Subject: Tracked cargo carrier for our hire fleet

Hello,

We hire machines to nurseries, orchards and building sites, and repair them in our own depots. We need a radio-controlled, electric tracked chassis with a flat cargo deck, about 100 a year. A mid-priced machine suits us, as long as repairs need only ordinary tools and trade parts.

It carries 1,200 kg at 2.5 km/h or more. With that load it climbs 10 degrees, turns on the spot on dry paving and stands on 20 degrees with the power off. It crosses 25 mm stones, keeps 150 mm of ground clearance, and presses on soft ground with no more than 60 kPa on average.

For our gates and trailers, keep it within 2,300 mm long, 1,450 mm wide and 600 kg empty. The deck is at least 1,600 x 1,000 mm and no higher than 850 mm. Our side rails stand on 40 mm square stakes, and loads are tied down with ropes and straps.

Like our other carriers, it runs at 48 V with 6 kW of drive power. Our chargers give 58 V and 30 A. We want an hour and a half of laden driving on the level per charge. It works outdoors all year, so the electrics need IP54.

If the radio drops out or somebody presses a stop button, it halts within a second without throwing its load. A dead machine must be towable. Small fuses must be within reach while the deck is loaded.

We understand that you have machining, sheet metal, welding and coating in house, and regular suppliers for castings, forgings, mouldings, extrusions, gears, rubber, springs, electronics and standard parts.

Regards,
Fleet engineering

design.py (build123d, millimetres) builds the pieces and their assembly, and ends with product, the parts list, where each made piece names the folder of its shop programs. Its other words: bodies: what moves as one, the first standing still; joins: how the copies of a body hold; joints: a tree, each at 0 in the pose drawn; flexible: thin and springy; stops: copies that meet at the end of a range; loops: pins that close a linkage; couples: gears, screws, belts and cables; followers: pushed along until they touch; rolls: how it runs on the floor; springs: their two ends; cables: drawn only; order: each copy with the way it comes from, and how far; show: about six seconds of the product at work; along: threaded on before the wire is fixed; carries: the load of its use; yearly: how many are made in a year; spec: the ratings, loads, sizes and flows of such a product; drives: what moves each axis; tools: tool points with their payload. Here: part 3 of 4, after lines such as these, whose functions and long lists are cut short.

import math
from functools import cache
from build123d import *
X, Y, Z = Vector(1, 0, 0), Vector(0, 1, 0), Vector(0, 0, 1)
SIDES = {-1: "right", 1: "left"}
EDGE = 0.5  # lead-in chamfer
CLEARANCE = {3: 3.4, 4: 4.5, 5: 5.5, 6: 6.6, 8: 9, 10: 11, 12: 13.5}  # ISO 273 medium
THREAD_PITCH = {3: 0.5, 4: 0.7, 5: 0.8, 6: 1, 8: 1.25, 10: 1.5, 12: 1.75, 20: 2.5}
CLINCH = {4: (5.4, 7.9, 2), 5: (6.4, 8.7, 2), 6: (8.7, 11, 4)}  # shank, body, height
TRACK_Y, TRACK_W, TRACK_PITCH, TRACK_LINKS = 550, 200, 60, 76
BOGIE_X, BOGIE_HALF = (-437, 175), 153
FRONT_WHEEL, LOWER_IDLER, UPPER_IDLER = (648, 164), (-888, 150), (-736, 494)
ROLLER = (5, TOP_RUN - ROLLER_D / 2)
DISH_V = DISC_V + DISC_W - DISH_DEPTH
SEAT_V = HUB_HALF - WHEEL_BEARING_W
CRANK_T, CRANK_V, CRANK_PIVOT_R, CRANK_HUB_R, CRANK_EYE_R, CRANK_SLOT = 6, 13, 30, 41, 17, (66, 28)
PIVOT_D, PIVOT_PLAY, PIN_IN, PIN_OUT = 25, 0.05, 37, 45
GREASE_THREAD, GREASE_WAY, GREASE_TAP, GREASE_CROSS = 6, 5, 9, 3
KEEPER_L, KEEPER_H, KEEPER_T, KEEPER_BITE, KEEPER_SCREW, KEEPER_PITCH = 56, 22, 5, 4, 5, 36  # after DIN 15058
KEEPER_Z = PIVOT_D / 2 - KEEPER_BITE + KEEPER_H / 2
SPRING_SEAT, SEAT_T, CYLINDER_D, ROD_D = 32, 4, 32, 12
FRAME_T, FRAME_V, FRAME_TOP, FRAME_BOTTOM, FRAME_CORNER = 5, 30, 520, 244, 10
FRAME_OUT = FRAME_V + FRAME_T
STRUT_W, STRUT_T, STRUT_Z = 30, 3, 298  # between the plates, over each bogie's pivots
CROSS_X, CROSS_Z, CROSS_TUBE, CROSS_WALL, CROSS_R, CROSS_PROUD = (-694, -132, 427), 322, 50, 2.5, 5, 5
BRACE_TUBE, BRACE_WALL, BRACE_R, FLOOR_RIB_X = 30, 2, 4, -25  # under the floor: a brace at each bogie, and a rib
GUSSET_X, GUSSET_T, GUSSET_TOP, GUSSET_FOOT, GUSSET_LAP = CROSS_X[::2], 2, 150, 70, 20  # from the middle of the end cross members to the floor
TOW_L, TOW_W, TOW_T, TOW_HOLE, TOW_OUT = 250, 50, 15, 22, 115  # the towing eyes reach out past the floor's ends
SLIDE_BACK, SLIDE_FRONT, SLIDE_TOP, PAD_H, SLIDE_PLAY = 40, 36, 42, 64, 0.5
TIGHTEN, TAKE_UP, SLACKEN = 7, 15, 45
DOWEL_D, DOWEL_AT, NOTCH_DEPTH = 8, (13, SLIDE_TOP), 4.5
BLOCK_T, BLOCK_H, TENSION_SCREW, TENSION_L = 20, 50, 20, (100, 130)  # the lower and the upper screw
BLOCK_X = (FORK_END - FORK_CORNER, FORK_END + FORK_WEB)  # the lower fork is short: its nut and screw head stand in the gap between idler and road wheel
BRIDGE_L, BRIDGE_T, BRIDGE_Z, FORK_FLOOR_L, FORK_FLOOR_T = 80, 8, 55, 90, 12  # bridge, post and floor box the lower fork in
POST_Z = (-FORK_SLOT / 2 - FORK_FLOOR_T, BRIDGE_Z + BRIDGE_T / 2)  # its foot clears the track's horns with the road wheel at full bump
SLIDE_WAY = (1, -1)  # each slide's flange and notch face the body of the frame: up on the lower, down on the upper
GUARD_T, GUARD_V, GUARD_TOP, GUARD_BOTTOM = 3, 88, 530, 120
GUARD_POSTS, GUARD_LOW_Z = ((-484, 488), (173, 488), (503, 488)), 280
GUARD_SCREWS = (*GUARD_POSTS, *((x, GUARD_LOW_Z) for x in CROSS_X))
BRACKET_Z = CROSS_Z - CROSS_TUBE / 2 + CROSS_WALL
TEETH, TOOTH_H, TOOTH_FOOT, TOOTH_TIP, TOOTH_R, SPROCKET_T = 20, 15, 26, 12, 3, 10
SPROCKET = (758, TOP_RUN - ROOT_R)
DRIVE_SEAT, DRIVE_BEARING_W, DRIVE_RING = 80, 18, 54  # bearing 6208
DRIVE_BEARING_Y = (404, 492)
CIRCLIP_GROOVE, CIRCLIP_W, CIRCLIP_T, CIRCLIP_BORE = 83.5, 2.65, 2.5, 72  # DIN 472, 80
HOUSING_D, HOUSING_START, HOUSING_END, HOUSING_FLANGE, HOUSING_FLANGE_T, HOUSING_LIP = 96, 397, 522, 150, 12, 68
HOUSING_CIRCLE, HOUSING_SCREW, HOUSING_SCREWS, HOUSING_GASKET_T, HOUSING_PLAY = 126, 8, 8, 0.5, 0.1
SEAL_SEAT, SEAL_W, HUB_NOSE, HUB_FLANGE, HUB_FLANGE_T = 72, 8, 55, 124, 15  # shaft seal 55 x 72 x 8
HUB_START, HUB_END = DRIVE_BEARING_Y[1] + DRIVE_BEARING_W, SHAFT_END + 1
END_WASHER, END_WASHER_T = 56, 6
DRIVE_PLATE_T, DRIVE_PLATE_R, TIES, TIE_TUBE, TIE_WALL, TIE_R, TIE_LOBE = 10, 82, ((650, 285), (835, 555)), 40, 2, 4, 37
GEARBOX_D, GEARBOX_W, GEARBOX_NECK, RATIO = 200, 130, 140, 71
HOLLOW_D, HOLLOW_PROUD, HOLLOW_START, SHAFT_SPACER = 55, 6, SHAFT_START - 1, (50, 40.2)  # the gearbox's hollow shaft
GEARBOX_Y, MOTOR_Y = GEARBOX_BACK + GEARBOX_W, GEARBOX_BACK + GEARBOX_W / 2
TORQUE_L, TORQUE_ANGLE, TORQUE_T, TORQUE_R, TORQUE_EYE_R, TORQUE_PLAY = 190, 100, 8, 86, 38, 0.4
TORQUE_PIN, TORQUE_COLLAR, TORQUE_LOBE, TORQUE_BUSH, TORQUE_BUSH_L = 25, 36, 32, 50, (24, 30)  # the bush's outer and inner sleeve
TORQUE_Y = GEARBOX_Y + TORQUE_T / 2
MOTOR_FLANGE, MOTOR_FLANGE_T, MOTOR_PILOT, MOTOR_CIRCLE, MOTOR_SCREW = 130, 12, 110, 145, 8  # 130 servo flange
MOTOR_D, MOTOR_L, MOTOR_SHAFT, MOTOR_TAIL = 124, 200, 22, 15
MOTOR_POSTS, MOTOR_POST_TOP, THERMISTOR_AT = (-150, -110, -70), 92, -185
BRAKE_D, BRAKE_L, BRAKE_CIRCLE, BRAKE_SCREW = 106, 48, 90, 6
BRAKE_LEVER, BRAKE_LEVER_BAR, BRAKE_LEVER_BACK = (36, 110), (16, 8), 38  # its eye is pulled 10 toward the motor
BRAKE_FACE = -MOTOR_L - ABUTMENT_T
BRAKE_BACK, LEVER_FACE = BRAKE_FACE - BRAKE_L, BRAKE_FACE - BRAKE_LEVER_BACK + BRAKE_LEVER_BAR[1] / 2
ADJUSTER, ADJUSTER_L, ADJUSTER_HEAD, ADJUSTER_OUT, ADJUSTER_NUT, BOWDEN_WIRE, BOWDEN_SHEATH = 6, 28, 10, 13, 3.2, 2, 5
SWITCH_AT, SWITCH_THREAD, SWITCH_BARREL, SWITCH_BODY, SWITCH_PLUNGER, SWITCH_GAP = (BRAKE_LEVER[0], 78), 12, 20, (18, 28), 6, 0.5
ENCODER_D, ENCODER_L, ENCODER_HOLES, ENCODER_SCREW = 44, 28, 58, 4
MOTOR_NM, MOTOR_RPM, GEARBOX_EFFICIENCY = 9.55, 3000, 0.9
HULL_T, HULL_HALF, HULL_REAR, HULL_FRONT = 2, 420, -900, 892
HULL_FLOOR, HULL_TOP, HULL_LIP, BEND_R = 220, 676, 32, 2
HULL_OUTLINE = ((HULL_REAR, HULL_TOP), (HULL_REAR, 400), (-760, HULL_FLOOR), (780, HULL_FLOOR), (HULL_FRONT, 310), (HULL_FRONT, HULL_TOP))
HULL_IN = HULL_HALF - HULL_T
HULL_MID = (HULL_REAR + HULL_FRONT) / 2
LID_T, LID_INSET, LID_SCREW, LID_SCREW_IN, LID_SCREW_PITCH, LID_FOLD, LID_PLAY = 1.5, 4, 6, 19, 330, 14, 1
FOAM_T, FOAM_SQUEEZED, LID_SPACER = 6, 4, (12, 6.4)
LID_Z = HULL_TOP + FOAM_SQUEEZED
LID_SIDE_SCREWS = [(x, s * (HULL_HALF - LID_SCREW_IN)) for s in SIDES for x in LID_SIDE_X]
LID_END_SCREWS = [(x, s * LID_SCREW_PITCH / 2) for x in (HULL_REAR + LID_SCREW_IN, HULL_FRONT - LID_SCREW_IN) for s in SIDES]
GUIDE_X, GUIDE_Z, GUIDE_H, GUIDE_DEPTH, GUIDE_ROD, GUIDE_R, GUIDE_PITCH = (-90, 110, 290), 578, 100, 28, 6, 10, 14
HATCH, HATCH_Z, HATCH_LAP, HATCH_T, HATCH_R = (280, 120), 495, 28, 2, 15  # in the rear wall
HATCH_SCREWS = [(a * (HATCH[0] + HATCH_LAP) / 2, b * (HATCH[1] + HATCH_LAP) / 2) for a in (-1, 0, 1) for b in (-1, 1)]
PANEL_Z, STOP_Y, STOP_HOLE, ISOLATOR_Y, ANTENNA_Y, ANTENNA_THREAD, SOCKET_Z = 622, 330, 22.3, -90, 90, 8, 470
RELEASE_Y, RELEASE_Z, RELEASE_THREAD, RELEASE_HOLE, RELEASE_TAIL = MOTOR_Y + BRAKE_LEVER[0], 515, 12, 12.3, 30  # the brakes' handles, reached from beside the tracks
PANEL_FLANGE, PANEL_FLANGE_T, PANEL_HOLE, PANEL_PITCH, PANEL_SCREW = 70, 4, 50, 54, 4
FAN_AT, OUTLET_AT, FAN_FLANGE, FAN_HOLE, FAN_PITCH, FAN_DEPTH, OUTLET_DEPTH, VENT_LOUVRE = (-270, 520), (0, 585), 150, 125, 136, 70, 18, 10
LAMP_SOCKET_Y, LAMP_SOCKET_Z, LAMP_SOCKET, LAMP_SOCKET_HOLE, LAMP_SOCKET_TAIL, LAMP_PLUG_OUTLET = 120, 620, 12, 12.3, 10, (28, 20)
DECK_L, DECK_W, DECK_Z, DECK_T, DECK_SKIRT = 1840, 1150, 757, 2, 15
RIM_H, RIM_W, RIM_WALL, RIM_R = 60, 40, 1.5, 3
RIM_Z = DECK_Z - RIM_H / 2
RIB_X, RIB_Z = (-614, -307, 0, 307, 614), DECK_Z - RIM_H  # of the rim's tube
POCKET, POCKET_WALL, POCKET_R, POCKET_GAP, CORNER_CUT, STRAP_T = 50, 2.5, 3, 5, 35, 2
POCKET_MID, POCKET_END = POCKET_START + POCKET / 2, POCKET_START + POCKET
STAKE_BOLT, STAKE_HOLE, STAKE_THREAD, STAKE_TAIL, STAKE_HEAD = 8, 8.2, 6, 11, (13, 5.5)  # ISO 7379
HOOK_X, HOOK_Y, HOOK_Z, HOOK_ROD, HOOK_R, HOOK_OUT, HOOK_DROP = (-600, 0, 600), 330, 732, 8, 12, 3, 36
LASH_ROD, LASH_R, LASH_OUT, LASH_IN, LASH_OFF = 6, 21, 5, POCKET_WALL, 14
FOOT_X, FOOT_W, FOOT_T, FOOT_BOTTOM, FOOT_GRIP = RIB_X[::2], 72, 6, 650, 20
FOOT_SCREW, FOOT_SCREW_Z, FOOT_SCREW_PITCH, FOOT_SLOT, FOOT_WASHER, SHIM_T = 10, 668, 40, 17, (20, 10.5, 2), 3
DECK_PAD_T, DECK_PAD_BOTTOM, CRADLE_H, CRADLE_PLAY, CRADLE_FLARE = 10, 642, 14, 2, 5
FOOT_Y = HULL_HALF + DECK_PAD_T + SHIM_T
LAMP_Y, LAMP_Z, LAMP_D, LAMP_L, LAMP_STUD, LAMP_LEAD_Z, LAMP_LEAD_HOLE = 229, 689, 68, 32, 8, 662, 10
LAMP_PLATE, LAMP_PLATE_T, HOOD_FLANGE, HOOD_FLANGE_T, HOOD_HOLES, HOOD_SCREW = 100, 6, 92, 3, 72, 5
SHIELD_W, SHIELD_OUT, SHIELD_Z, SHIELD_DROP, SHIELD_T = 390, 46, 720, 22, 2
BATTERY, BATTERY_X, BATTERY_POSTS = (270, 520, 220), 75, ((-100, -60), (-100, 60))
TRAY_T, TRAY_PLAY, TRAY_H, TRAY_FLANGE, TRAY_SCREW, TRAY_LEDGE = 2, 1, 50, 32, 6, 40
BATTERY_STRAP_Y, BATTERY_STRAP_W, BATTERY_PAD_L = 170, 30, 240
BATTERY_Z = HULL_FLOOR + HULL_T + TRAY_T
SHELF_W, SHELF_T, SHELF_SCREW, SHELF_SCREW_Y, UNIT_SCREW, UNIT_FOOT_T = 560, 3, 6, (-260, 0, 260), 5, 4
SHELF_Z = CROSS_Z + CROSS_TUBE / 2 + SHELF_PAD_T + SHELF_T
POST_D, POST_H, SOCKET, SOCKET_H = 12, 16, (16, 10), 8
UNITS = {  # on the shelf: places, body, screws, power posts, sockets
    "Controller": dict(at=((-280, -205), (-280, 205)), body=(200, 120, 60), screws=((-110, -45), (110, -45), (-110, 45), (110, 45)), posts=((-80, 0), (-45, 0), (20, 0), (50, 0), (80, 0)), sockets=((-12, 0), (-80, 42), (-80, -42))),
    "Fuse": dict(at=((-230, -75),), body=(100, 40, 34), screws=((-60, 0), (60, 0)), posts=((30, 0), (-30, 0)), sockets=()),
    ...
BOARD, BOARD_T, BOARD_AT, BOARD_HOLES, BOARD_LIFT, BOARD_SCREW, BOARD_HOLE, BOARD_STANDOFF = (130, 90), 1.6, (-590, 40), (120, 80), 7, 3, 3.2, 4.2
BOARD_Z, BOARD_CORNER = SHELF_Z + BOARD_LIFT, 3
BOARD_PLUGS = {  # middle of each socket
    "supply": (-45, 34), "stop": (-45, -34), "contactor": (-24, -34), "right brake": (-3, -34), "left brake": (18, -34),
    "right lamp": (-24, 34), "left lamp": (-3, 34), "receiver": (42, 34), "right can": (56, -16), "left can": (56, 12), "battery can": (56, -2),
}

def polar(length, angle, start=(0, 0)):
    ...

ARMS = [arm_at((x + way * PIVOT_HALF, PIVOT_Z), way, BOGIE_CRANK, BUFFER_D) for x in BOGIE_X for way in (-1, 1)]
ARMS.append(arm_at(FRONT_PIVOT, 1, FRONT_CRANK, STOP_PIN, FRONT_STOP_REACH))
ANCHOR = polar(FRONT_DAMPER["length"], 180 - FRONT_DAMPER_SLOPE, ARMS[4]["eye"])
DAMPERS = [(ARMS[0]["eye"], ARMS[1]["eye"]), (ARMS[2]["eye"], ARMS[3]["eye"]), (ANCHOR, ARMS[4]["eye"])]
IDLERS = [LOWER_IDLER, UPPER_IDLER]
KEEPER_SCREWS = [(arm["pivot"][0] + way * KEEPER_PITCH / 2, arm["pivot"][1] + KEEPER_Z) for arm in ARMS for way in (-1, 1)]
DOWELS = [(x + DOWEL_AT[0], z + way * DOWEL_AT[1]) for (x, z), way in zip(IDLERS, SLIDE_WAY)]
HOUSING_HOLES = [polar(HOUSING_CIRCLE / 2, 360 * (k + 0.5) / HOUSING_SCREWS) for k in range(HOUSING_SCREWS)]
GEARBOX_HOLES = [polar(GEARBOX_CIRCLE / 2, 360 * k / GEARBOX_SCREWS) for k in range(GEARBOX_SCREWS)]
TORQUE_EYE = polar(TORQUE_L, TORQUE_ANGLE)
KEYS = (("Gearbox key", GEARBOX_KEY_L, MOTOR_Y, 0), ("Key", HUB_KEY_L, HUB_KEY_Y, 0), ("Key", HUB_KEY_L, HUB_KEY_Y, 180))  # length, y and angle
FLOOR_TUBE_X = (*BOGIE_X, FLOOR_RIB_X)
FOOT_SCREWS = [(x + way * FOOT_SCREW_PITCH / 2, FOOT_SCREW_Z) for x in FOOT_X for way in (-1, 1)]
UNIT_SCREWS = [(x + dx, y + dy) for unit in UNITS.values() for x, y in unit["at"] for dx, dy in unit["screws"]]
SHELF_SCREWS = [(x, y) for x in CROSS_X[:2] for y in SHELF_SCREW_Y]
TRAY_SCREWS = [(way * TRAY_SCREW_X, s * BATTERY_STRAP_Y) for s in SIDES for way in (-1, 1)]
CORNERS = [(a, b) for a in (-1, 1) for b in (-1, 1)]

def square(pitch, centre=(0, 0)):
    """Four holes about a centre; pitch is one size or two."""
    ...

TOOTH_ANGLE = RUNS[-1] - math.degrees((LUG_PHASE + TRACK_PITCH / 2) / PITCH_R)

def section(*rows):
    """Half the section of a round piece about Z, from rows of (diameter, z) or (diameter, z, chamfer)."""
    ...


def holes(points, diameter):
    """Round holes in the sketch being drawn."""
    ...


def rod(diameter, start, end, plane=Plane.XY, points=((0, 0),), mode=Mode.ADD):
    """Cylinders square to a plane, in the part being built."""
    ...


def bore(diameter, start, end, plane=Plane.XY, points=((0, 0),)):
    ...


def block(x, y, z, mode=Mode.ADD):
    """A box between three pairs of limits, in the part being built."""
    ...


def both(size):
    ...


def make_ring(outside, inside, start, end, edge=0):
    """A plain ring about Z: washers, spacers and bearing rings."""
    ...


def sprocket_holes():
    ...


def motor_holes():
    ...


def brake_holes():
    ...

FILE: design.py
def make_brake_disc():
    with BuildPart() as part:
        rod(76, BRAKE_FACE - 14.1, BRAKE_FACE - 4.1)
        rod(30, BRAKE_FACE - 22, BRAKE_FACE - 1)
        with BuildSketch(Plane.XY.offset(BRAKE_FACE)):
            Circle(MOTOR_TAIL / 2)
            with Locations((MOTOR_TAIL - 1.5, 0)):
                Rectangle(MOTOR_TAIL, MOTOR_TAIL, mode=Mode.SUBTRACT)
        extrude(amount=-BRAKE_L, mode=Mode.SUBTRACT)
    return part.part


def make_encoder():
    """Reads the magnet in the end of the rotor's shaft."""
    face = BRAKE_BACK
    with BuildPart() as part:
        with BuildSketch(Plane.XY.offset(face)):
            SlotCenterToCenter(ENCODER_HOLES, 14)
            holes([(at, 0) for at in both(ENCODER_HOLES)], CLEARANCE[ENCODER_SCREW])
        extrude(amount=-UNIT_FOOT_T)
        rod(ENCODER_D, face - ENCODER_L, face)
        block(both(SOCKET[0]), (0, ENCODER_D / 2 + SOCKET_H), [face - ENCODER_L / 2 + at for at in both(SOCKET[1])])
        bore(MOTOR_TAIL + 3, face - 10, face)
    return part.part


def terminals(posts, sockets, top):
    """Power posts and keyed sockets on a unit's top, in the part being built."""
    if posts:
        rod(POST_D, top, top + POST_H, points=posts)
    for x, y in sockets:
        with Locations((x, y, top + SOCKET_H / 2)):
            Box(*SOCKET, SOCKET_H)


def make_unit(name):
    """One of the electric units on the shelf."""
    unit = UNITS[name]
    length, width, height = unit["body"]
    with BuildPart() as part:
        with BuildSketch():
            RectangleRounded(2 * unit["screws"][-1][0] + 16, width, 6)
            holes(unit["screws"], CLEARANCE[UNIT_SCREW])
        extrude(amount=UNIT_FOOT_T)
        with BuildSketch():
            RectangleRounded(length, width, 6)
        extrude(amount=height)
        terminals(unit["posts"], unit["sockets"], height)
    return part.part


BATTERY_CAN = (-100, 0)


def make_battery():
    with BuildPart() as part:
        Box(*BATTERY, align=(Align.CENTER, Align.CENTER, Align.MIN))
        fillet(part.edges(), 6)
        terminals(BATTERY_POSTS, [BATTERY_CAN], BATTERY[2])
    return part.part


PANEL_DEPTH, ISOLATOR_POSTS = 36, ((0, -13), (0, 13))


def panel_body():
    """The flange on a wall at z = 0 and the body behind it, in the part being built."""
    with BuildSketch() as flange:
        RectangleRounded(PANEL_FLANGE, PANEL_FLANGE, 8)
        holes(square(PANEL_PITCH), CLEARANCE[PANEL_SCREW])
    extrude(flange.sketch, PANEL_FLANGE_T)
    rod(PANEL_HOLE - 1, -PANEL_DEPTH, 0)


def make_isolator():
    with BuildPart() as part:
        panel_body()
        rod(46, 0, 14)
        block(both(12), both(44), (14, 30))
        rod(POST_D, -PANEL_DEPTH - POST_H, 0, points=ISOLATOR_POSTS)
    return part.part


def make_charge_socket():
    with BuildPart() as part:
        panel_body()
        rod(44, 0, 18)
        rod(52, 18, 26)
        block(both(22), (20, 34), (0, 24))
    return part.part


STOP_THREAD, STOP_DEPTH = 22, 48


def make_stop_button():
    with BuildPart() as part:
        revolve(section((0, -14), (STOP_THREAD, -14), (STOP_THREAD, 0), (30, 0), (30, 10), (20, 10), (20, 18), (40, 18), (40, 30, 5), (0, 30)), Axis.Z)
    return part.part


def make_stop_contact():
    with BuildPart() as part:
        rod(32, -18, -HULL_T)
        block(both(30), both(38), (-STOP_DEPTH, -18))
        bore(STOP_THREAD, -17, -HULL_T)
    return part.part


def make_release_handle():
    """Pulled and given a quarter turn, it holds one brake off through its Bowden cable."""
    with BuildPart() as part:
        hexagon(17, 0, 4)
        rod(RELEASE_THREAD, -RELEASE_TAIL, 0)
        rod(8, 0, 26)
        rod(14, *both(56), Plane.YZ, [(0, 26)])
    return part.part


def make_antenna():
    with BuildPart() as part:
        revolve(section((0, -12), (ANTENNA_THREAD, -12), (ANTENNA_THREAD, 0), (16, 0), (16, 10), (10, 16), (9, 50, 2), (0, 50)), Axis.Z)
    return part.part


def make_lamp():
    with BuildPart() as part:
        revolve(section((0, -LAMP_PLATE_T - 11), (LAMP_STUD, -LAMP_PLATE_T - 11), (LAMP_STUD, 0), (LAMP_D, 0, 2), (LAMP_D, LAMP_L, 2), (0, LAMP_L + 4)), Axis.Z)
        rod(LAMP_LEAD_HOLE - EDGE, -LAMP_PLATE_T, 0, points=[(0, LAMP_LEAD_Z - LAMP_Z)])  # the lead's grommet
    return part.part


def make_lamp_socket():
    with BuildPart() as part:
        hexagon(17, 0, 4)
        rod(LAMP_SOCKET, -LAMP_SOCKET_TAIL, 14)
    return part.part


def make_lamp_plug():
    """Its lead leaves along +X."""
    reach, height = LAMP_PLUG_OUTLET
    with BuildPart() as part:
        rod(15, 4, height + 7)
        rod(11, 0, reach, Plane.YZ, [(0, height)])
        bore(LAMP_SOCKET, 4, 14)
    return part.part


def make_vent(depth):
    """A louvred filter in a wall at z = 0, with or without a fan behind it."""
    with BuildPart() as part:
        with BuildSketch():
            RectangleRounded(FAN_FLANGE, FAN_FLANGE, 6)
            holes(square(FAN_PITCH), CLEARANCE[PANEL_SCREW])
        extrude(amount=PANEL_FLANGE_T)
        with BuildSketch():
            RectangleRounded(FAN_HOLE - 1, FAN_HOLE - 1, 12)
        extrude(amount=-depth)
        with BuildSketch(Plane.XY.offset(PANEL_FLANGE_T)):
            with GridLocations(0, 13, 1, 9):
                Rectangle(FAN_HOLE - 15, 7)
        extrude(amount=-VENT_LOUVRE, mode=Mode.SUBTRACT)
    return part.part


def make_circlip():
    with BuildPart() as part:
        add(make_ring(CIRCLIP_GROOVE, CIRCLIP_BORE, DRIVE_BEARING_Y[0] - CIRCLIP_T, DRIVE_BEARING_Y[0]))
        block((0, DRIVE_SEAT), both(16), (HOUSING_START, HOUSING_END), Mode.SUBTRACT)
    return part.part


def make_shaft_seal():
    """Two lips on the hub's nose."""
    start, end = HOUSING_END - SEAL_W, HOUSING_END
    with BuildPart() as part:
        revolve(section((HUB_NOSE, start), (SEAL_SEAT, start), (SEAL_SEAT, end), (HUB_NOSE, end), (HUB_NOSE, end - 1), (HUB_NOSE + 4, end - 4), (HUB_NOSE, start + 2)), Axis.Z)
    return part.part


# Standard parts: heads stand on z = 0, shanks point down

HEXAGON = {4: (7, 3.2, 0), 6: (10, 5.2, 4), 8: (13, 6.8, 5.3), 10: (16, 8.4, 6.4), 12: (18, 10.8, 7.5), 20: (30, 18, 12.5)}  # across flats, nut, bolt head
NYLON_RING = {4: 1.8, 6: 1.8, 8: 2.4, 10: 3, 12: 3.6, 20: 6}
CAP_HEAD = {4: 7, 5: 8.5, 6: 10, 8: 13, 10: 16}
BUTTON_HEAD = {3: (5.7, 1.65), 4: (7.6, 2.2), 5: (9.5, 2.75), 6: (10.5, 3.3), 8: (14, 4.4)}


def hexagon(across, start, end, mode=Mode.ADD):
    """A hexagonal prism, in the part being built."""
    with Locations((0, 0, start)):
        add(Solid.extrude(Face(Wire.make_polygon([polar(across / math.sqrt(3), 60 * k) for k in range(6)])), (0, 0, end - start)), mode=mode)


@cache
def make_bolt(thread, length):
    with BuildPart() as part:
        hexagon(HEXAGON[thread][0], 0, HEXAGON[thread][2])
        rod(thread, -length, 0)
    return part.part


@cache
def make_cap_screw(thread, length):
    with BuildPart() as part:
        rod(CAP_HEAD[thread], 0, thread)
        rod(thread, -length, 0)
        hexagon(0.8 * thread, thread / 2, thread, Mode.SUBTRACT)
    return part.part


@cache
def make_button_screw(thread, length):
    head, height = BUTTON_HEAD[thread]
    with BuildPart() as part:
        revolve(section((0, -length), (thread, -length), (thread, 0), (head, 0), (head, height / 6), (0.85 * head, height / 2), (0.55 * head, height), (0, height)), Axis.Z)
        hexagon(0.6 * thread, height / 3, height, Mode.SUBTRACT)
    return part.part

def make_stake_bolt():
    """Its nut tightens on the shoulder, so the pocket is not squeezed."""
    head, height = STAKE_HEAD
    with BuildPart() as part:
        rod(head, 0, height)
        rod(STAKE_BOLT, -POCKET, 0)
        rod(STAKE_THREAD, -POCKET - STAKE_TAIL, 0)
        hexagon(4, height / 2, height, Mode.SUBTRACT)
    return part.part


@cache
def make_nut(thread, height=None, locking=False):
    across, full, _ = HEXAGON[thread]
    with BuildPart() as part:
        hexagon(across, 0, height or full)
        if locking:
            rod(0.9 * across, full, full + NYLON_RING[thread])
        bore(thread, 0, 2 * full)
    return part.part


@cache
def make_clinch_nut(thread):
    shank, body, height = CLINCH[thread]
    with BuildPart() as part:
        rod(body, 0, height)
        rod(shank, -0.9, 0)
        bore(thread, -0.9, height)
    return part.part


def make_dowel():
    with BuildPart() as part:
        rod(DOWEL_D, 0, 2 * FRAME_OUT)
        chamfer(part.edges().filter_by(GeomType.CIRCLE), 0.8)
    return part.part


def make_nipple():
    with BuildPart() as part:
        hexagon(7, 0, 3)
        revolve(section((0, -5.5), (GREASE_THREAD, -5.5), (GREASE_THREAD, 3), (4.5, 4), (4.5, 6), (6.5, 7.5), (4, 10.5), (0, 10.5)), Axis.Z)
    return part.part


# Where each copy goes, what it moves with, what holds it, and when it is put in

PLACES, BODIES, JOINS, JOINTS, STOPS, LOOPS, COUPLES, FOLLOWERS, SPRINGS, DRIVES = {}, {"hull": []}, [], [], [], [], [], [], [], []
CARRIERS = {}  # what each track frame offers to the running gear


def put(piece, place, body="hull"):
    """Places a copy, and gives its name."""
    PLACES.setdefault(piece, []).append(place.location if isinstance(place, Plane) else place)
    BODIES.setdefault(body, []).append(name := f"{piece}-{len(PLACES[piece])}")
    return name


def put_all(piece, places, body="hull"):
    return [put(piece, place, body) for place in places]


def join(how, first, *others):
    JOINS.extend([other, first, how] for other in others)


def step(copies, *moves):
    """An assembly step; the moves lead from the copies' place outward."""
    copies = [copies] if isinstance(copies, str) else list(copies)
    if len(moves) > 1:
        return {"put": copies, "path": [list(move) for move in moves]}
    return {"put": copies, "from": list(moves[0].normalized()), "travel": moves[0].length} if moves else {"put": copies}


def group(name, steps, *moves):
    return [{"group": name, "steps": steps}, step("@" + name, *moves)]


def joint(name, kind, on, at, axis, **more):
    JOINTS.append({"name": name, "type": kind, "on": on, "moves": name, "at": list(at), "axis": list(axis), **more})
    return name


def spot(side, at, v=0):
    return Vector(at[0], side * (TRACK_Y + v), at[1])


def facing(origin, way):
    """A place whose Z is level and whose Y is up."""
    return Plane(origin, x_dir=Z.cross(way), z_dir=way).location


def level(x, y, z, turn=0):
    return Location((x, y, z), turn)


def hanging(x, y, z):
    return Location((x, y, z), (180, 0, 0))


def torque_eye(y):
    return Vector(SPROCKET[0] + TORQUE_EYE[0], y, SPROCKET[1] + TORQUE_EYE[1])


def fit_hull():
    """The weldment: shell, drive frame, cross members and track frames. A jig holds the frames by their reamed pivots, in line with the drive plates' bores."""
    belly = put("Hull belly", Location())
    nuts = put_all("Clinch nut M6", [hanging(x, y, HULL_TOP - HULL_T) for x, y in LID_END_SCREWS])
    hatch_nuts = put_all("Clinch nut M6", [facing((HULL_REAR + HULL_T, y, HATCH_Z + z), X) for y, z in HATCH_SCREWS])
    join("press", belly, *nuts, *hatch_nuts)
    steps = [step(belly), step(nuts, -Z * 10, Y * 700), step(hatch_nuts, X * 60, Z * 300)]
    ties = put_all("Tie tube", [facing((x, 0, z), Y) for x, z in TIES])
    tied, plates, walls = [step(ties)], {}, {}
    for side in SIDES:
        plates[side] = plate = put("Drive plate", facing((SPROCKET[0], side * (HULL_IN - DRIVE_PLATE_T / 2), SPROCKET[1]), -Y))
        pin = put("Torque pin", facing(torque_eye(0), Y * side))
        join("weld", plate, *ties, pin)
        tied += [step(plate, Y * side * 200), step(pin, Y * -side * 60)]
    steps += group("drive frame", tied, Y * 900)
    join("weld", belly, *plates.values())
    tray = put("Battery tray", level(BATTERY_X, 0, HULL_FLOOR + HULL_T))
    nuts = put_all("Clinch nut M6", [hanging(BATTERY_X + x, y, HULL_FLOOR + HULL_T + TRAY_H - TRAY_T) for x, y in TRAY_SCREWS])
    join("press", tray, *nuts)
    join("weld", belly, tray)
    steps += group("tray", [step(tray), step(nuts, -Z * 60)], Z * 500)
    members = put_all("Cross member", [facing((x, 0, CROSS_Z), Y) for x in CROSS_X])
    for side, hand in SIDES.items():
        walls[side] = wall = put(f"{hand.title()} side", Pos(0, side * HULL_HALF, 0))
        nuts = put_all("Clinch nut M6", [hanging(x, y, HULL_TOP - HULL_T) for x, y in LID_SIDE_SCREWS if y * side > 0])
        pads = put_all("Deck pad", [facing((x, side * (HULL_HALF + DECK_PAD_T / 2), RIB_Z), -Y) for x in FOOT_X])
        guides = put_all("Cable guide", [level(x, side * HULL_IN, GUIDE_Z, -90 * side) for x in GUIDE_X])
        join("press", wall, *nuts)
        join("weld", wall, belly, plates[side], *pads, *guides, *members)
        steps += group(f"{hand} wall", [step(wall), step(nuts, -Z * 10, Y * -side * 60), step(guides, Y * -side * 60), step(pads, Y * side * 60)], Y * side * 100)
    pads = put_all("Shelf pad", [level(x, y, CROSS_Z + CROSS_TUBE / 2) for x, y in SHELF_SCREWS])
    JOINS.extend([pad, members[CROSS_X.index(x)], "weld"] for pad, (x, _) in zip(pads, SHELF_SCREWS))
    gussets = put_all("Floor gusset", [facing((x + CROSS_TUBE / 2, 0, HULL_FLOOR + HULL_T), X) for x in GUSSET_X])
    JOINS.extend([gusset, members[CROSS_X.index(x)], "weld"] for gusset, x in zip(gussets, GUSSET_X))
    join("weld", belly, *gussets)
    steps += [step(members, -Y * 1100), step(pads, Z * 400), step(gussets, Z * 500)]
    *braces, rib = (put(name, facing((x, 0, HULL_FLOOR - BRACE_TUBE / 2), Y)) for name, x in zip(("Frame brace", "Frame brace", "Floor rib"), FLOOR_TUBE_X))
    for sheet in (belly, *walls.values()):
        join("weld", sheet, *braces, rib)
    reach, tow_y = TOW_OUT - TOW_L / 2, HULL_HALF + CROSS_PROUD - TOW_W / 2
    tow_at = ((HULL_OUTLINE[2][0] - reach, 180), (HULL_OUTLINE[3][0] + reach, 0))
    eyes = put_all("Towing eye", [level(x, side * tow_y, HULL_FLOOR - TOW_T, turn) for side in SIDES for x, turn in tow_at])
    join("weld", belly, *eyes)
    for wall, pair in zip(walls.values(), (eyes[:2], eyes[2:])):
        join("weld", wall, *pair)
    for side in SIDES:
        out = Y * side
        frames = [put(name, facing(spot(side, (0, 0), way * (FRAME_V + FRAME_T / 2)), -Y)) for name, way in (("Inner frame", -1), ("Outer frame", 1))]
        hub = put("Wheel hub", facing(spot(side, ROLLER), out))
        blocks = [put(name, facing(spot(side, (x + along + BLOCK_T / 2, z)), X)) for name, (x, z), along in zip(("Thrust post", "Thrust block"), IDLERS, BLOCK_X)]
        posts = put_all("Guard standoff", [facing(spot(side, at), out) for at in GUARD_POSTS])
        ties = [
            put(name, facing(spot(side, LOWER_IDLER) + Vector(BLOCK_X[0] - length / 2, 0, z), out))
            for name, length, z in (("Fork bridge", BRIDGE_L, BRIDGE_Z), ("Fork floor", FORK_FLOOR_L, POST_Z[0] + FORK_FLOOR_T / 2))
        ]
        struts = put_all("Frame strut", [facing(spot(side, (x, STRUT_Z)), out) for x in BOGIE_X])
        brackets = put_all("Guard bracket", [level(x, side * TRACK_Y, BRACKET_Z, 90 * side) for x in CROSS_X])
        for frame in frames:
            join("weld", frame, hub, *blocks, *ties, *struts, *braces, *members)
        join("weld", blocks[0], *ties)
        join("weld", frames[1], *posts)
        JOINS.extend([bracket, member, "weld"] for bracket, member in zip(brackets, members))
        built = [step(frames[0]), step(frames[1], out * 100), step(hub, Z * 250), step(blocks, -X * 330), step(ties, -X * 200), step(struts, Z * 250), step(posts, out * 80)]
        steps += [*group(f"{SIDES[side]} track frame", built, out * 150), step(brackets, out * 80)]
        CARRIERS[side] = dict(hub=hub, blocks=blocks, frames=frames)
    return steps + [step([*braces, rib, *eyes], -Z * 60)]


def fit_bearings(name, centre, way, body, hub, *way_out):
    """One bearing is pressed home on its shoulder; the other, from the side that way points to, only as far as the spacer."""
    pairs = [[put("Wheel bearing cup", facing(centre, end) * Pos(Z=SEAT_V), body), put("Wheel bearing ring", facing(centre, end) * Pos(Z=SEAT_V), name)] for end in (-way, way)]
    join("press", hub, *(pair[0] for pair in pairs))
    return [step(pairs[0], -way * 20, *way_out), step(put("Bearing spacer", facing(centre, way), name), way * 120), step(pairs[1], way * 100)]


def fit_wheel(side, name, at, body, kind="Wheel", way_out=()):
    """Two bushed discs on a live axle. way_out leads the inner parts clear of the hull."""
    out, centre = Y * side, spot(side, at)
    outer, inner = facing(centre, out), facing(centre, -out)
    joint(name, "hinge", body, centre, Y)
    discs, steps = put_all(f"{kind} disc", (outer, inner), name), []
    for each, place, way, label, moves in zip(discs, (outer, inner), (out, -out), ("outer", "inner"), ([out * 100], [-out * 10, *way_out])):
        bush = put("Disc bush", place, name)
        join("press", each, bush)
        steps += group(f"{name} {label} disc", [step(each), step(bush, -way * 40), step(put(f"{kind} plate", place, name), way * 20)], *moves)
    COUPLES.append({"follows": name, "drive": f"{SIDES[side]} track", "between": [discs[0], f"Sprocket-{1 + (side > 0)}"], "belt": f"Track-{1 + (side > 0)}"})
    axle, cap = put("Axle", outer, name), put("Axle cap", outer, name)
    join("press", axle, cap)
    return steps + [
        step(axle, out * 220), step(put("Axle washer", inner * Pos(Z=DISH_V), name), -out * 36, *way_out),
        step(put("Axle nut", inner * Pos(Z=DISH_V + 3), name), -out * 32, *way_out), step(cap, out * 60),
    ]


def fit_bolt(side, at, head_v, bolt, nut, body="hull"):
    """A bolt from outside, and its nut toward the hull."""
    out = Y * side
    return [step(put(bolt, facing(spot(side, at, head_v), out), body), out * 150), step(put(nut, facing(spot(side, at, -head_v), -out), body), -out * (70 - head_v), Z * 500)]


def fit_arm(side, k):
    """A bell crank with its wheel, built aside and hung in the frame from below."""
    arm, out, name = ARMS[k], Y * side, f"{SIDES[side]} arm {k + 1}"
    pivot = spot(side, arm["pivot"])
    sleeve, hub = put("Pivot sleeve", facing(pivot, out), name), put("Wheel hub", facing(spot(side, arm["wheel"]), out), name)
    cheeks = put_all("Front cheek" if k == 4 else "Bogie cheek", [facing(pivot + out * way * (CRANK_V + CRANK_T / 2), -Y * arm["way"]) for way in (1, -1)], name)
    bushes = put_all("Pivot bush", [facing(pivot, out * way) for way in (1, -1)], name)
    plane = facing(pivot, -Y * arm["way"])
    pads = put_all("Stop pad", [plane * pad for pad in arm["pads"]], name)
    web = put("Crank web", plane * arm["web"], name)
    for cheek in cheeks:
        join("weld", cheek, sleeve, hub, *pads, web)
    join("press", sleeve, *bushes)
    # While one arm of a bogie rises alone, the spring keeps the other on its buffer; the damper has the stroke for both to rise together
    partner = {"after": {f"{SIDES[side]} arm {k + 1 - arm['way']}": 0}} if k < 4 else {}
    joint(name, "hinge", "hull", pivot, -Y * arm["way"], range=[0, arm["bump"]], holds_by="load", **partner)
    built = [step([sleeve, hub]), step(cheeks[0], out * 40), step(cheeks[1], -out * 40), step(web, -Z * 80), step(pads, out * 80)]
    built += [step(bushes[0], out * 40), step(bushes[1], -out * 40)]
    wheel = f"{SIDES[side]} road wheel {k + 1}"
    built += fit_bearings(wheel, spot(side, arm["wheel"]), out, name, hub) + fit_wheel(side, wheel, arm["wheel"], name)
    steps = group(name, built, X * arm["way"] * 18 if k < 4 else Vector(-5, 0, -2), -Z * 360)
    steps.append(step(put("Pivot pin", facing(pivot, out)), out * 150))
    steps.append(step(put("Pin keeper", facing(pivot + out * (FRAME_OUT + KEEPER_T / 2) + Z * KEEPER_Z, out)), Z * 6, out * 80))
    steps.append(step(put_all("Keeper screw", [facing(spot(side, at, FRAME_OUT + KEEPER_T), out) for at in KEEPER_SCREWS[2 * k:2 * k + 2]]), out * 80))
    steps.append(step(put("Grease nipple", facing(pivot + out * PIN_OUT, out)), out * 80))
    places = [facing(spot(side, at), out) for at in arm["stops"]]
    stops = pins = put_all("Stop pin", places)
    for frame in CARRIERS[side]["frames"]:
        join("press", frame, *pins)
    if k < 4:  # the front arm stops on bare steel, as the sprocket stands close over it
        stops, aside = [put("Buffer", places[0])] * 2, polar(83, -30)
        steps.append(step(stops[0], Vector(arm["way"] * aside[0], 0, aside[1]), -Z * 300))
    STOPS.extend({"joint": name, "at": end, "between": [pad, stop]} for end, pad, stop in zip((0, arm["bump"]), pads, stops))
    return steps + [step(pins, out * 150)]


def fit_damper(side, k):
    """Between the levers of a bogie, with stroke for both at full bump, or from the frame to the front lever."""
    name, hand, piece = f"{SIDES[side]} damper {k + 1}", SIDES[side], "Damper" if k < 2 else "Front damper"
    rear, front = (spot(side, at) for at in DAMPERS[k])
    on, lever = (f"{hand} arm {2 * k + 1}", f"{hand} arm {2 * k + 2}") if k < 2 else ("hull", f"{hand} arm 5")
    way, seat = (front - rear).normalized(), SPRING_SEAT + SEAT_T
    place = Plane(rear, x_dir=Y.cross(way), z_dir=way)
    unit = [put(piece, place, name), put(f"{piece} rod", Plane(front, x_dir=Y.cross(-way), z_dir=-way), f"{name} rod"), put(f"{piece} spring", place.offset(seat), name)]
    sleeves = [put("Eye sleeve", facing(at, Y), body) for at, body in ((rear, on), (front, lever))]
    joint(name, "hinge", on, rear, Y)
    joint(f"{name} rod", "slide", name, front, -way)
    LOOPS.append({"between": [f"{name} rod", lever], "at": list(front), "axis": list(Y)})
    SPRINGS.append({"copy": unit[2], "from": [on, list(rear)], "to": [lever, list(front)]})
    steps = group(name, [step(unit), step(sleeves, Y * 60)], *((Z * 45, X * 55, Z * 300) if k < 2 else (Z * 400,)))
    steps += fit_bolt(side, DAMPERS[k][1], CRANK_V + CRANK_T, "Eye bolt", "Eye nut", lever)
    if k < 2:
        return steps + fit_bolt(side, DAMPERS[k][0], CRANK_V + CRANK_T, "Eye bolt", "Eye nut", on)
    return steps + [step(put_all("Anchor spacer", [facing(rear, Y * way) for way in (1, -1)]), Z * 250), *fit_bolt(side, ANCHOR, FRAME_OUT, "Anchor bolt", "Eye nut")]


def fit_tensioner(side, k):
    """The track's pull keeps the slide on the tip of its screw; the lock nut keeps the screw."""
    name, out, centre = f"{SIDES[side]} {('lower', 'upper')[k]}", Y * side, spot(side, IDLERS[k])
    face, head, across = BLOCK_X[k] + BLOCK_T, SLIDE_FRONT + TENSION_L[k], -Y * SLIDE_WAY[k]
    turn, free = 360 / THREAD_PITCH[TENSION_SCREW], head - face - HEXAGON[TENSION_SCREW][1]
    slide = put("Tension slide", Plane(centre, x_dir=X, z_dir=across), f"{name} slide")
    screw = put(("Lower tension screw", "Tension screw")[k], facing(centre + X * head, X), f"{name} screw")
    nut = put("Lock nut", facing(centre + X * face, X), f"{name} lock nut")
    dowel = put("Dowel", facing(spot(side, DOWELS[k], -FRAME_OUT), out))
    for frame in CARRIERS[side]["frames"]:
        join("press", frame, dowel)
    # The range ends where a new track is taut; as the track stretches, screw and notch let the slide go on to TAKE_UP
    joint(f"{name} slide", "slide", "hull", centre, -X, range=[-SLACKEN, TIGHTEN])
    joint(f"{name} screw", "screw", "hull", centre, -X, pitch=THREAD_PITCH[TENSION_SCREW], range=[-SLACKEN * turn, TIGHTEN * turn],
          after={f"{name} lock nut": free * turn}, holds_by=[nut, CARRIERS[side]["blocks"][k]])
    joint(f"{name} lock nut", "screw", f"{name} screw", centre, X, pitch=THREAD_PITCH[TENSION_SCREW], range=[0, free * turn])
    FOLLOWERS.append({"joint": f"{name} slide", "between": [slide, screw], "pushed": True})  # the screw pushes it out, the track pulls it back
    steps = group(f"{name} adjuster", [step(screw), step(nut, -X * 130)], X * 110, Z * (250 if k else -100))
    steps += group(f"{name} slide", [step(slide), *fit_bearings(f"{name} idler", centre, across, f"{name} slide", slide)], -X * 300)
    return steps + [step(dowel, out * 150), *fit_wheel(side, f"{name} idler", IDLERS[k], f"{name} slide", way_out=[-X * 320])]


def fit_roller(side):
    name, way_out = f"{SIDES[side]} top roller", Vector(170, 0, 280)
    return fit_bearings(name, spot(side, ROLLER), Y * side, "hull", CARRIERS[side]["hub"], way_out) + fit_wheel(side, name, ROLLER, "hull", "Roller", [way_out])


def motor_place(side):
    return facing((SPROCKET[0] - GEARBOX_NECK, side * MOTOR_Y, SPROCKET[1]), X)


def fit_release(side):
    """Abutment, adjuster and switch, built aside; they go on the motor's tail before the brake."""
    hand, motor = SIDES[side], motor_place(side)
    adjuster = [
        step(put("Cable adjuster", motor * Pos(*BRAKE_LEVER, ADJUSTER_OUT - MOTOR_L))), step(put("Adjuster nut", motor * Pos(*BRAKE_LEVER, -MOTOR_L)), -X * 25),
    ]
    built = [
        step(put("Cable abutment", motor * Pos(Z=BRAKE_FACE))),
        step(put("Release switch", motor * Pos(*SWITCH_AT, -MOTOR_L)), X * 50), step(put("Socket nut", motor * hanging(*SWITCH_AT, BRAKE_FACE)), -X * 50),
        *group(f"{hand} cable adjuster", adjuster, X * 30), step(put("Adjuster nut", motor * hanging(*BRAKE_LEVER, BRAKE_FACE)), -X * 25),
    ]
    return group(f"{hand} abutment", built, -X * 100)


def fit_drive(side):
    """The shaft in its housing, with the gear motor hung on its inner end, and hub and sprocket on the other."""
    hand, out, centre = SIDES[side], Y * side, Vector(SPROCKET[0], 0, SPROCKET[1])
    track, rotor = f"{hand} track", f"{hand} motor"
    fixed = Plane(centre, x_dir=X, z_dir=out).location
    along = polar(1, TOOTH_ANGLE)
    keyed = Vector(along[0], 0, along[1])
    turning = Plane(centre, x_dir=keyed, z_dir=out).location
    motor = motor_place(side)
    joint(track, "hinge", "hull", spot(side, SPROCKET), Y)
    joint(rotor, "hinge", "hull", motor.position, X)

    housing, shaft, seal = put("Drive housing", fixed), put("Drive shaft", turning, track), put("Shaft seal", fixed)
    bearings = [[put("Drive bearing cup", fixed * Pos(Z=y)), put("Drive bearing ring", fixed * Pos(Z=y), track)] for y in DRIVE_BEARING_Y]
    keys = [put(piece, turning * Pos(Z=y) * Rot(Z=angle), track) for piece, _, y, angle in KEYS]
    join("press", housing, seal)  # the outer rings slide in, and lie between lip, spacer and circlip
    join("press", shaft, *keys, *(pair[1] for pair in bearings))
    spindle = [step(shaft), step(bearings[1], out * 100), step(put("Ring spacer", fixed), -out * 270), step(bearings[0], -out * 190)]
    spindle += [step(put("Shaft spacer", turning, track), -out * 180), step(keys[:2], keyed * 40), step(keys[2], -keyed * 40)]
    circlip = put("Circlip", fixed)
    join("snap", housing, circlip)
    cartridge = [step(housing), *group(f"{hand} spindle", spindle, -out * 200), step(circlip, -out * 180), step(seal, out * 90)]
    steps = [step(put("Housing gasket", fixed * Pos(Z=HULL_HALF)), out * 250), *group(f"{hand} cartridge", cartridge, out * 430)]
    steps.append(step(put_all("Housing screw", [fixed * Pos(x, y, HULL_HALF + HOUSING_GASKET_T + HOUSING_FLANGE_T) for x, y in HOUSING_HOLES]), out * 250))

    gearbox = [put("Gearbox", fixed), put("Gearbox output", turning, track), put("Gearbox input", motor, rotor)]
    machine = [put("Motor", motor), put("Motor rotor", motor, rotor)]
    arm, bush = put("Torque arm", facing(centre + out * TORQUE_Y, -Y)), put("Torque bush", facing(torque_eye(side * TORQUE_Y), out))
    join("press", arm, bush)
    geared = [
        step(gearbox), *group(f"{hand} torque arm", [step(arm), step(bush, out * 40)], out * 40),
        step(put_all("Gearbox screw", [fixed * Pos(x, y, GEARBOX_Y + TORQUE_T) for x, y in GEARBOX_HOLES]), out * 50),
        step(machine, -X * 80), step(put_all("Motor screw", [motor * hanging(x, y, -MOTOR_FLANGE_T) for x, y in motor_holes()]), -X * 230),
        *fit_release(side), step([put("Brake", motor), put("Brake disc", motor, rotor)], -X * 80),
        step(put_all("Brake screw", [motor * hanging(x, y, BRAKE_BACK) for x, y in brake_holes()]), -X * 80), step(put("Encoder", motor), -X * 40),
        step(put_all("Encoder screw", [motor * hanging(x, 0, BRAKE_BACK - UNIT_FOOT_T) for x in both(ENCODER_HOLES)]), -X * 50),
    ]
    steps += group(f"{hand} gear motor", geared, -out * 160, -X * 60, Z * 400)
    for seat, body in ((centre + out * HOLLOW_START, track), (torque_eye(side * (TORQUE_Y - TORQUE_BUSH_L[1] / 2)), "hull")):
        steps.append(step(put("End washer", facing(seat, -out), body), -out * 40, Z * 400))
        steps.append(step(put("Shaft screw", facing(seat - out * END_WASHER_T, -out), body), -out * 60, Z * 400))

    steps.append(step(put("Sprocket hub", turning, track), out * 150))
    steps.append(step(put("End washer", turning * Pos(Z=HUB_END), track), out * 80))
    steps.append(step(put("Shaft screw", turning * Pos(Z=HUB_END + END_WASHER_T), track), out * 120))
    steps.append(step(put("Sprocket", turning * Pos(Z=TRACK_Y), track), out * 120))
    steps.append(step(put_all("Sprocket screw", [turning * Pos(x, y, TRACK_Y + SPROCKET_T / 2) for x, y in sprocket_holes()], track), out * 120))
    COUPLES.append({"follows": rotor, "drive": track, "ratio": RATIO * side, "between": [gearbox[2], gearbox[1]], "unit": True})
    rated = math.floor(MOTOR_NM * RATIO * GEARBOX_EFFICIENCY)
    DRIVES.append({"joint": track, "by": machine, "rated": rated, "peak": 2 * rated, "speed": MOTOR_RPM * 6 / RATIO, "brake": True})
    return steps


def fit_track(side):
    """The track is worked over the wheels with the slides drawn back; the guard closes its loop."""
    out = Y * side
    return [
        {"put": [put("Track", Pos(0, side * TRACK_Y, 0))], "in_place": "wound"},  # it is endless, and is levered on
        step(put("Guard", facing(spot(side, (0, 0), GUARD_V + GUARD_T / 2), -Y)), out * 50),
        step(put_all("Guard screw", [facing(spot(side, at, GUARD_V + GUARD_T), out) for at in GUARD_SCREWS]), out * 50),
    ]


def lamp_socket(side):
    """On the front wall, with X toward the lamp."""
    return Plane((HULL_FRONT, side * LAMP_SOCKET_Y, LAMP_SOCKET_Z), x_dir=Y * side, z_dir=X).location


def fit_electrics():
    """The shelf is built and wired on the bench."""
    shelf = put("Shelf", Pos(Z=SHELF_Z - SHELF_T))
    nuts = put_all("Clinch nut M5", [hanging(x, y, SHELF_Z - SHELF_T) for x, y in UNIT_SCREWS])
    posts = put_all("Board standoff", [level(x, y, SHELF_Z - SHELF_T) for x, y in square(BOARD_HOLES, BOARD_AT)])
    join("press", shelf, *nuts, *posts)
    built = [
        step(shelf), step(nuts + posts, -Z * 20), step([put(name, level(x, y, SHELF_Z)) for name, unit in UNITS.items() for x, y in unit["at"]], Z * 30),
        step(put_all("Unit screw", [level(x, y, SHELF_Z + UNIT_FOOT_T) for x, y in UNIT_SCREWS]), Z * 100), step(put("Control board", level(*BOARD_AT, BOARD_Z)), Z * 100),
        step(put_all("Board screw", [level(x, y, BOARD_Z + BOARD_T) for x, y in square(BOARD_HOLES, BOARD_AT)]), Z * 100),
    ]
    steps = [*group("shelf", built, Z * 400), step(put_all("Cover screw", [level(x, y, SHELF_Z) for x, y in SHELF_SCREWS]), Z * 400)]
    rear, front = (lambda y: facing((HULL_REAR, y, PANEL_Z), -X)), (lambda y, z: facing((HULL_FRONT, y, z), X))
    behind = hanging(0, 0, -HULL_T)
    fittings = (
        ("Isolator", rear(ISOLATOR_Y), -X, PANEL_PITCH), ("Filter fan", facing((HULL_REAR, *FAN_AT), -X), -X, FAN_PITCH),
        ("Charge socket", front(0, SOCKET_Z), X, PANEL_PITCH), ("Outlet filter", front(*OUTLET_AT), X, FAN_PITCH),
    )
    for piece, place, out, pitch in fittings:
        steps.append(step(put(piece, place), out * 80))
        steps.append(step(put_all("Panel screw", [place * Pos(x, y, PANEL_FLANGE_T) for x, y in square(pitch)]), out * 60))
        steps.append(step(put_all("Panel nut", [place * Pos(x, y) * behind for x, y in square(pitch)]), -out * 110, Z * 300))
    for place, out in ((rear(STOP_Y), -X), (front(-STOP_Y, PANEL_Z), X)):  # at opposite corners, proud of the deck's ends
        steps += [step(put("Stop button", place), out * 60), step(put("Stop contact", place), -out * 60, Z * 150)]
    for side in SIDES:
        handle = front(side * RELEASE_Y, RELEASE_Z)
        steps += [step(put("Release handle", handle), X * 80), step(put("Socket nut", handle * behind), -X * 35, Y * -side * 160, -X * 85, Z * 250)]
    steps += [step(put("Antenna", rear(ANTENNA_Y)), -X * 60), step(put("Antenna nut", rear(ANTENNA_Y) * behind), X * 60, Z * 150)]
    sockets = [lamp_socket(side) for side in SIDES]
    steps += [step(put_all("Lamp socket", sockets), X * 60), step(put_all("Socket nut", [place * behind for place in sockets]), -X * 60, Z * 100)]
    steps.append(step(put("Battery", level(BATTERY_X, 0, BATTERY_Z)), Z * 500))
    strap_z, lid_screws = HULL_FLOOR + HULL_T + TRAY_H, LID_SIDE_SCREWS + LID_END_SCREWS
    for side, hand in SIDES.items():
        strap = put("Battery strap", level(BATTERY_X, side * BATTERY_STRAP_Y, strap_z))
        pad = put("Battery pad", hanging(BATTERY_X, side * BATTERY_STRAP_Y, BATTERY_Z + BATTERY[2] + FOAM_SQUEEZED))
        join("glue", strap, pad)
        steps += group(f"{hand} strap", [step(strap), step(pad, -Z * 200)], Z * 450)
    hatch = facing((HULL_REAR, 0, HATCH_Z), -X)
    steps += [
        step(put("Hatch gasket", hatch * Pos(Z=(FOAM_SQUEEZED - FOAM_T) / 2)), -X * 150), step(put_all("Lid spacer", [hatch * Pos(at) for at in HATCH_SCREWS]), -X * 150),
        step(put("Hatch", hatch * Pos(Z=FOAM_SQUEEZED)), -X * 150), step(put_all("Lid screw", [hatch * Pos(*at, FOAM_SQUEEZED + HATCH_T) for at in HATCH_SCREWS]), -X * 150),
    ]
    gasket = put("Lid gasket", level(HULL_MID, 0, HULL_TOP - (FOAM_T - FOAM_SQUEEZED) / 2))  # drawn free; the lid squeezes it by a third, down to the spacers
    return steps + [
        step(put_all("Cover screw", [level(BATTERY_X + x, y, strap_z + TRAY_T) for x, y in TRAY_SCREWS]), Z * 450),
        step(gasket, Z * 50), step(put_all("Lid spacer", [level(x, y, HULL_TOP) for x, y in lid_screws]), Z * 50),
        step(put("Lid", level(HULL_MID, 0, LID_Z)), Z * 50), step(put_all("Lid screw", [level(x, y, LID_Z + LID_T) for x, y in lid_screws]), Z * 50),
    ]

def fit_deck():
    """A weldment of its own, which takes the lamps and is lowered into the cradles on the hull."""
    half_x, half_y = DECK_L / 2, DECK_W / 2
    plate = put("Deck plate", Pos(Z=DECK_Z))
    ribs = put_all("Deck rib", [facing((x, 0, RIM_Z), Y) for x in RIB_X])
    sides = {s: put("Side rim", facing((0, s * (half_y - RIM_W / 2), RIM_Z), X * s)) for s in SIDES}
    ends = {e: put("End rim", facing((e * (half_x - RIM_W / 2), 0, RIM_Z), -Y * e)) for e in (-1, 1)}
    steps, fittings = [step(ribs), *(step(rim, Y * s * 60) for s, rim in sides.items()), step(ends.values(), Z * 80)], []
    for e, s in CORNERS:
        corner = Plane((e * half_x, s * half_y, RIM_Z), x_dir=X * e, z_dir=Z * e * s).location
        pockets = [put("Side pocket", corner * Pos(-POCKET_MID, -POCKET / 2)), put("End pocket", corner * Pos(-POCKET / 2, -POCKET_MID))]
        strap, ring = put("Corner strap", corner), put("Lashing ring", corner * Pos(0, LASH_OFF - POCKET_MID))
        join("weld", pockets[0], sides[s], pockets[1], strap)
        join("weld", pockets[1], ends[e], strap, ring)
        steps += [*(step(each, Z * 80) for each in (*pockets, strap)), step(ring, X * e * 40)]
        for at, out in ((Vector(e * (half_x - POCKET_MID), s * half_y, RIM_Z), Y * s), (Vector(e * half_x, s * (half_y - POCKET_MID), RIM_Z), X * e)):
            fittings += [step(put("Stake bolt", facing(at, out)), out * 100), step(put("Stake nut", facing(at - out * POCKET, -out)), -out * 14, -Z * 120)]
    for way in (-1, 1):
        side_hooks = put_all("Rope hook", [level(x, way * half_y, HOOK_Z, 90 * way) for x in HOOK_X])
        end_hooks = put_all("Rope hook", [level(way * half_x, y, HOOK_Z, 90 - 90 * way) for y in (-HOOK_Y, HOOK_Y)])
        feet = put_all("Deck foot", [facing((x, way * (FOOT_Y + FOOT_T / 2), RIB_Z), -Y) for x in FOOT_X])
        join("weld", sides[way], *ribs, *side_hooks)
        join("weld", ends[way], *end_hooks)
        JOINS.extend([foot, rib, "weld"] for foot, rib in zip(feet, ribs[::2]))
        steps += [step(side_hooks, Y * way * 40), step(end_hooks, X * way * 50), step(feet, -Z * 100)]
    shield = put("Rear shield", level(-half_x, 0, SHIELD_Z, 180))
    join("weld", ends[-1], shield)
    join("weld", plate, *ribs, *sides.values(), *ends.values())  # stitch welds from below
    steps.append(step(shield, -X * 50))
    for s in SIDES:
        place = facing((half_x, s * LAMP_Y, LAMP_Z), X)
        face = place * Pos(Z=LAMP_PLATE_T)
        holder, flange, hood = put("Lamp plate", place), put("Hood flange", face), put("Lamp hood", face * Pos(Z=HOOD_FLANGE_T))
        join("weld", ends[1], holder)
        join("weld", flange, hood)
        steps.append(step(holder, X * 50))
        fittings += [step(put("Lamp", face), X * 120), step(put("Lamp nut", place * hanging(0, 0, 0)), -X * 15, -Z * 100)]
        fittings += group(f"{SIDES[s]} hood", [step(flange), step(hood, X * 20)], X * 100)
        fittings.append(step(put_all("Hood screw", [face * Pos(x, y, HOOD_FLANGE_T) for x, y in square(HOOD_HOLES)]), X * 100))
    screws = []
    for s in SIDES:
        seats = [facing((x, s * (FOOT_Y + FOOT_T), z), Y * s) for x, z in FOOT_SCREWS]
        screws.append(step(put_all("Deck shim", [facing((x, s * (FOOT_Y - SHIM_T / 2), FOOT_SCREW_Z), -Y) for x in FOOT_X]), X * 90, Y * s * 260))
        screws += [step(put_all("Deck washer", seats), Y * s * 260), step(put_all("Deck screw", [seat * Pos(Z=FOOT_WASHER[2]) for seat in seats]), Y * s * 260)]
    return group("deck", [*steps, step(plate, Z * 50), *fittings], Z * 150) + screws + [step(put_all("Lamp plug", [lamp_socket(s) for s in SIDES]), X * 40)]


ORDER = fit_hull()
for side in SIDES:
    ORDER += fit_drive(side)
for side in SIDES:
    ORDER += fit_tensioner(side, 0)
    ORDER += [each for k in range(len(ARMS)) for each in fit_arm(side, k)] + [each for k in range(len(DAMPERS)) for each in fit_damper(side, k)]
    ORDER += fit_tensioner(side, 1) + fit_roller(side)
ORDER += fit_track(-1) + fit_track(1) + fit_electrics() + fit_deck()


# Wiring

def lead(diameter, colour, *corners):
    """A cable along straight runs, bent at 3.5 diameters. Its lugs, plugs and ties are left out"""
    corners, through = [Vector(corner) for corner in corners], []
    ways = [(b - a).normalized() for a, b in zip(corners, corners[1:])]
    for corner, before, after in zip(corners[1:], ways, ways[1:]):
        reach = max(3.5 * diameter * math.tan(math.radians(before.get_angle(after)) / 2), diameter)
        through += [(corner - before * reach, before), (corner + after * reach, after)]
    through = [(corners[0], ways[0]), *through, (corners[-1], ways[-1])]
    return {"d": diameter, "finish": f"{colour} rubber", "through": [["hull", list(at), list(way)] for at, way in through]}


def arch(diameter, colour, start, end, height, *between):
    """From one upright terminal over to another."""
    return lead(diameter, colour, start, (*start[:2], height), *((*at, height) for at in between), (*end[:2], height), end)


def terminal(name, kind, k, copy=0):
    unit = UNITS[name]
    (x, y), (dx, dy) = unit["at"][copy], unit[kind][k]
    return x + dx, y + dy, SHELF_Z + unit["body"][2] + (POST_H if kind == "posts" else SOCKET_H)


def post(name, k, copy=0):
    return terminal(name, "posts", k, copy)


def socket(name, k, copy=0):
    return terminal(name, "sockets", k, copy)


def plug(name):
    return BOARD_AT[0] + BOARD_PLUGS[name][0], BOARD_AT[1] + BOARD_PLUGS[name][1], BOARD_Z + BOARD_T


def to_rear_wall(diameter, colour, start, y, z, depth):
    return lead(diameter, colour, start, (*start[:2], z), (HULL_REAR + 140, y, z), (HULL_REAR + depth, y, z))


def through_guides(side, start, row, y):
    """Corners from the shelf through one wall's guides, beside the motor's leads, and in again to y."""
    lane, z, turn = side * (HULL_IN + EDGE + GUIDE_ROD - GUIDE_DEPTH), GUIDE_Z + GUIDE_PITCH * (row - 2), GUIDE_X[-1] + 35
    return [start, (*start[:2], z), (start[0], lane, z), (turn, lane, z), (turn, y, z)]


def to_front_wall(diameter, colour, start, row, y, end):
    """Along the right-hand wall, and on between the gear motors."""
    corners = through_guides(-1, start, row, y)
    return lead(diameter, colour, *corners, (SPROCKET[0] - 70, *corners[-1][1:]), (end[0] - 60, *end[1:]), end)


def release_leads(side, diameter):
    """The Bowden cable's wire from the lever into the adjuster, its sheath from there to the handle, and the switch's lead to the stop relay."""
    motor = motor_place(side)
    eye, seat = ((motor * Pos(*BRAKE_LEVER, along)).position for along in (LEVER_FACE - BRAKE_LEVER_BAR[1], ADJUSTER_OUT + ADJUSTER_HEAD / 4 - MOTOR_L))
    handle = Vector(HULL_FRONT - RELEASE_TAIL, side * RELEASE_Y, RELEASE_Z)
    sweep_over = [(SPROCKET[0] - GEARBOX_NECK, seat.Y, seat.Z), (SPROCKET[0] + 20, handle.Y, seat.Z), handle - X * 25]
    outlet = (motor * Pos(SWITCH_AT[0] + SWITCH_BODY[0] / 2 + SOCKET_H, SWITCH_AT[1], SWITCH_BODY[1] / 2 - MOTOR_L)).position
    beside, relay = outlet + Y * 20, Vector(socket("Stop relay", 7 if side < 0 else 8))
    corners = [relay, relay + Z * 22, *through_guides(side, tuple(relay + Vector(0, side * 60, 22)), 4 if side < 0 else 0, beside.Y)]
    if side > 0:  # this switch stands close to the wall, so its lead slants in
        corners[-1] = (corners[-1][0] + 50, *corners[-1][1:])
    return [
        lead(BOWDEN_WIRE, "grey", eye, seat), lead(BOWDEN_SHEATH, "black", seat, *sweep_over, handle),
        lead(diameter, "yellow", *corners, (beside.X, beside.Y, corners[-1][2]), beside, outlet),
    ]


def thermistor_lead(side, diameter):
    """A pair of the screened lead runs on from its plug at the encoder, past the brake, to the motor's socket."""
    plug_y, plug_z, seat = (ENCODER_D + SOCKET_H) / 2, BRAKE_BACK - ENCODER_L / 2, MOTOR_D / 2 + SOCKET_H
    aside, over = -BRAKE_LEVER[0], BRAKE_LEVER[1]
    corners = ((-SOCKET[0] / 2, plug_y, plug_z), (aside, plug_y, plug_z), (aside, over, plug_z), (0, over, THERMISTOR_AT), (0, seat, THERMISTOR_AT))
    return lead(diameter, "grey", *((motor_place(side) * Pos(corner)).position for corner in corners))
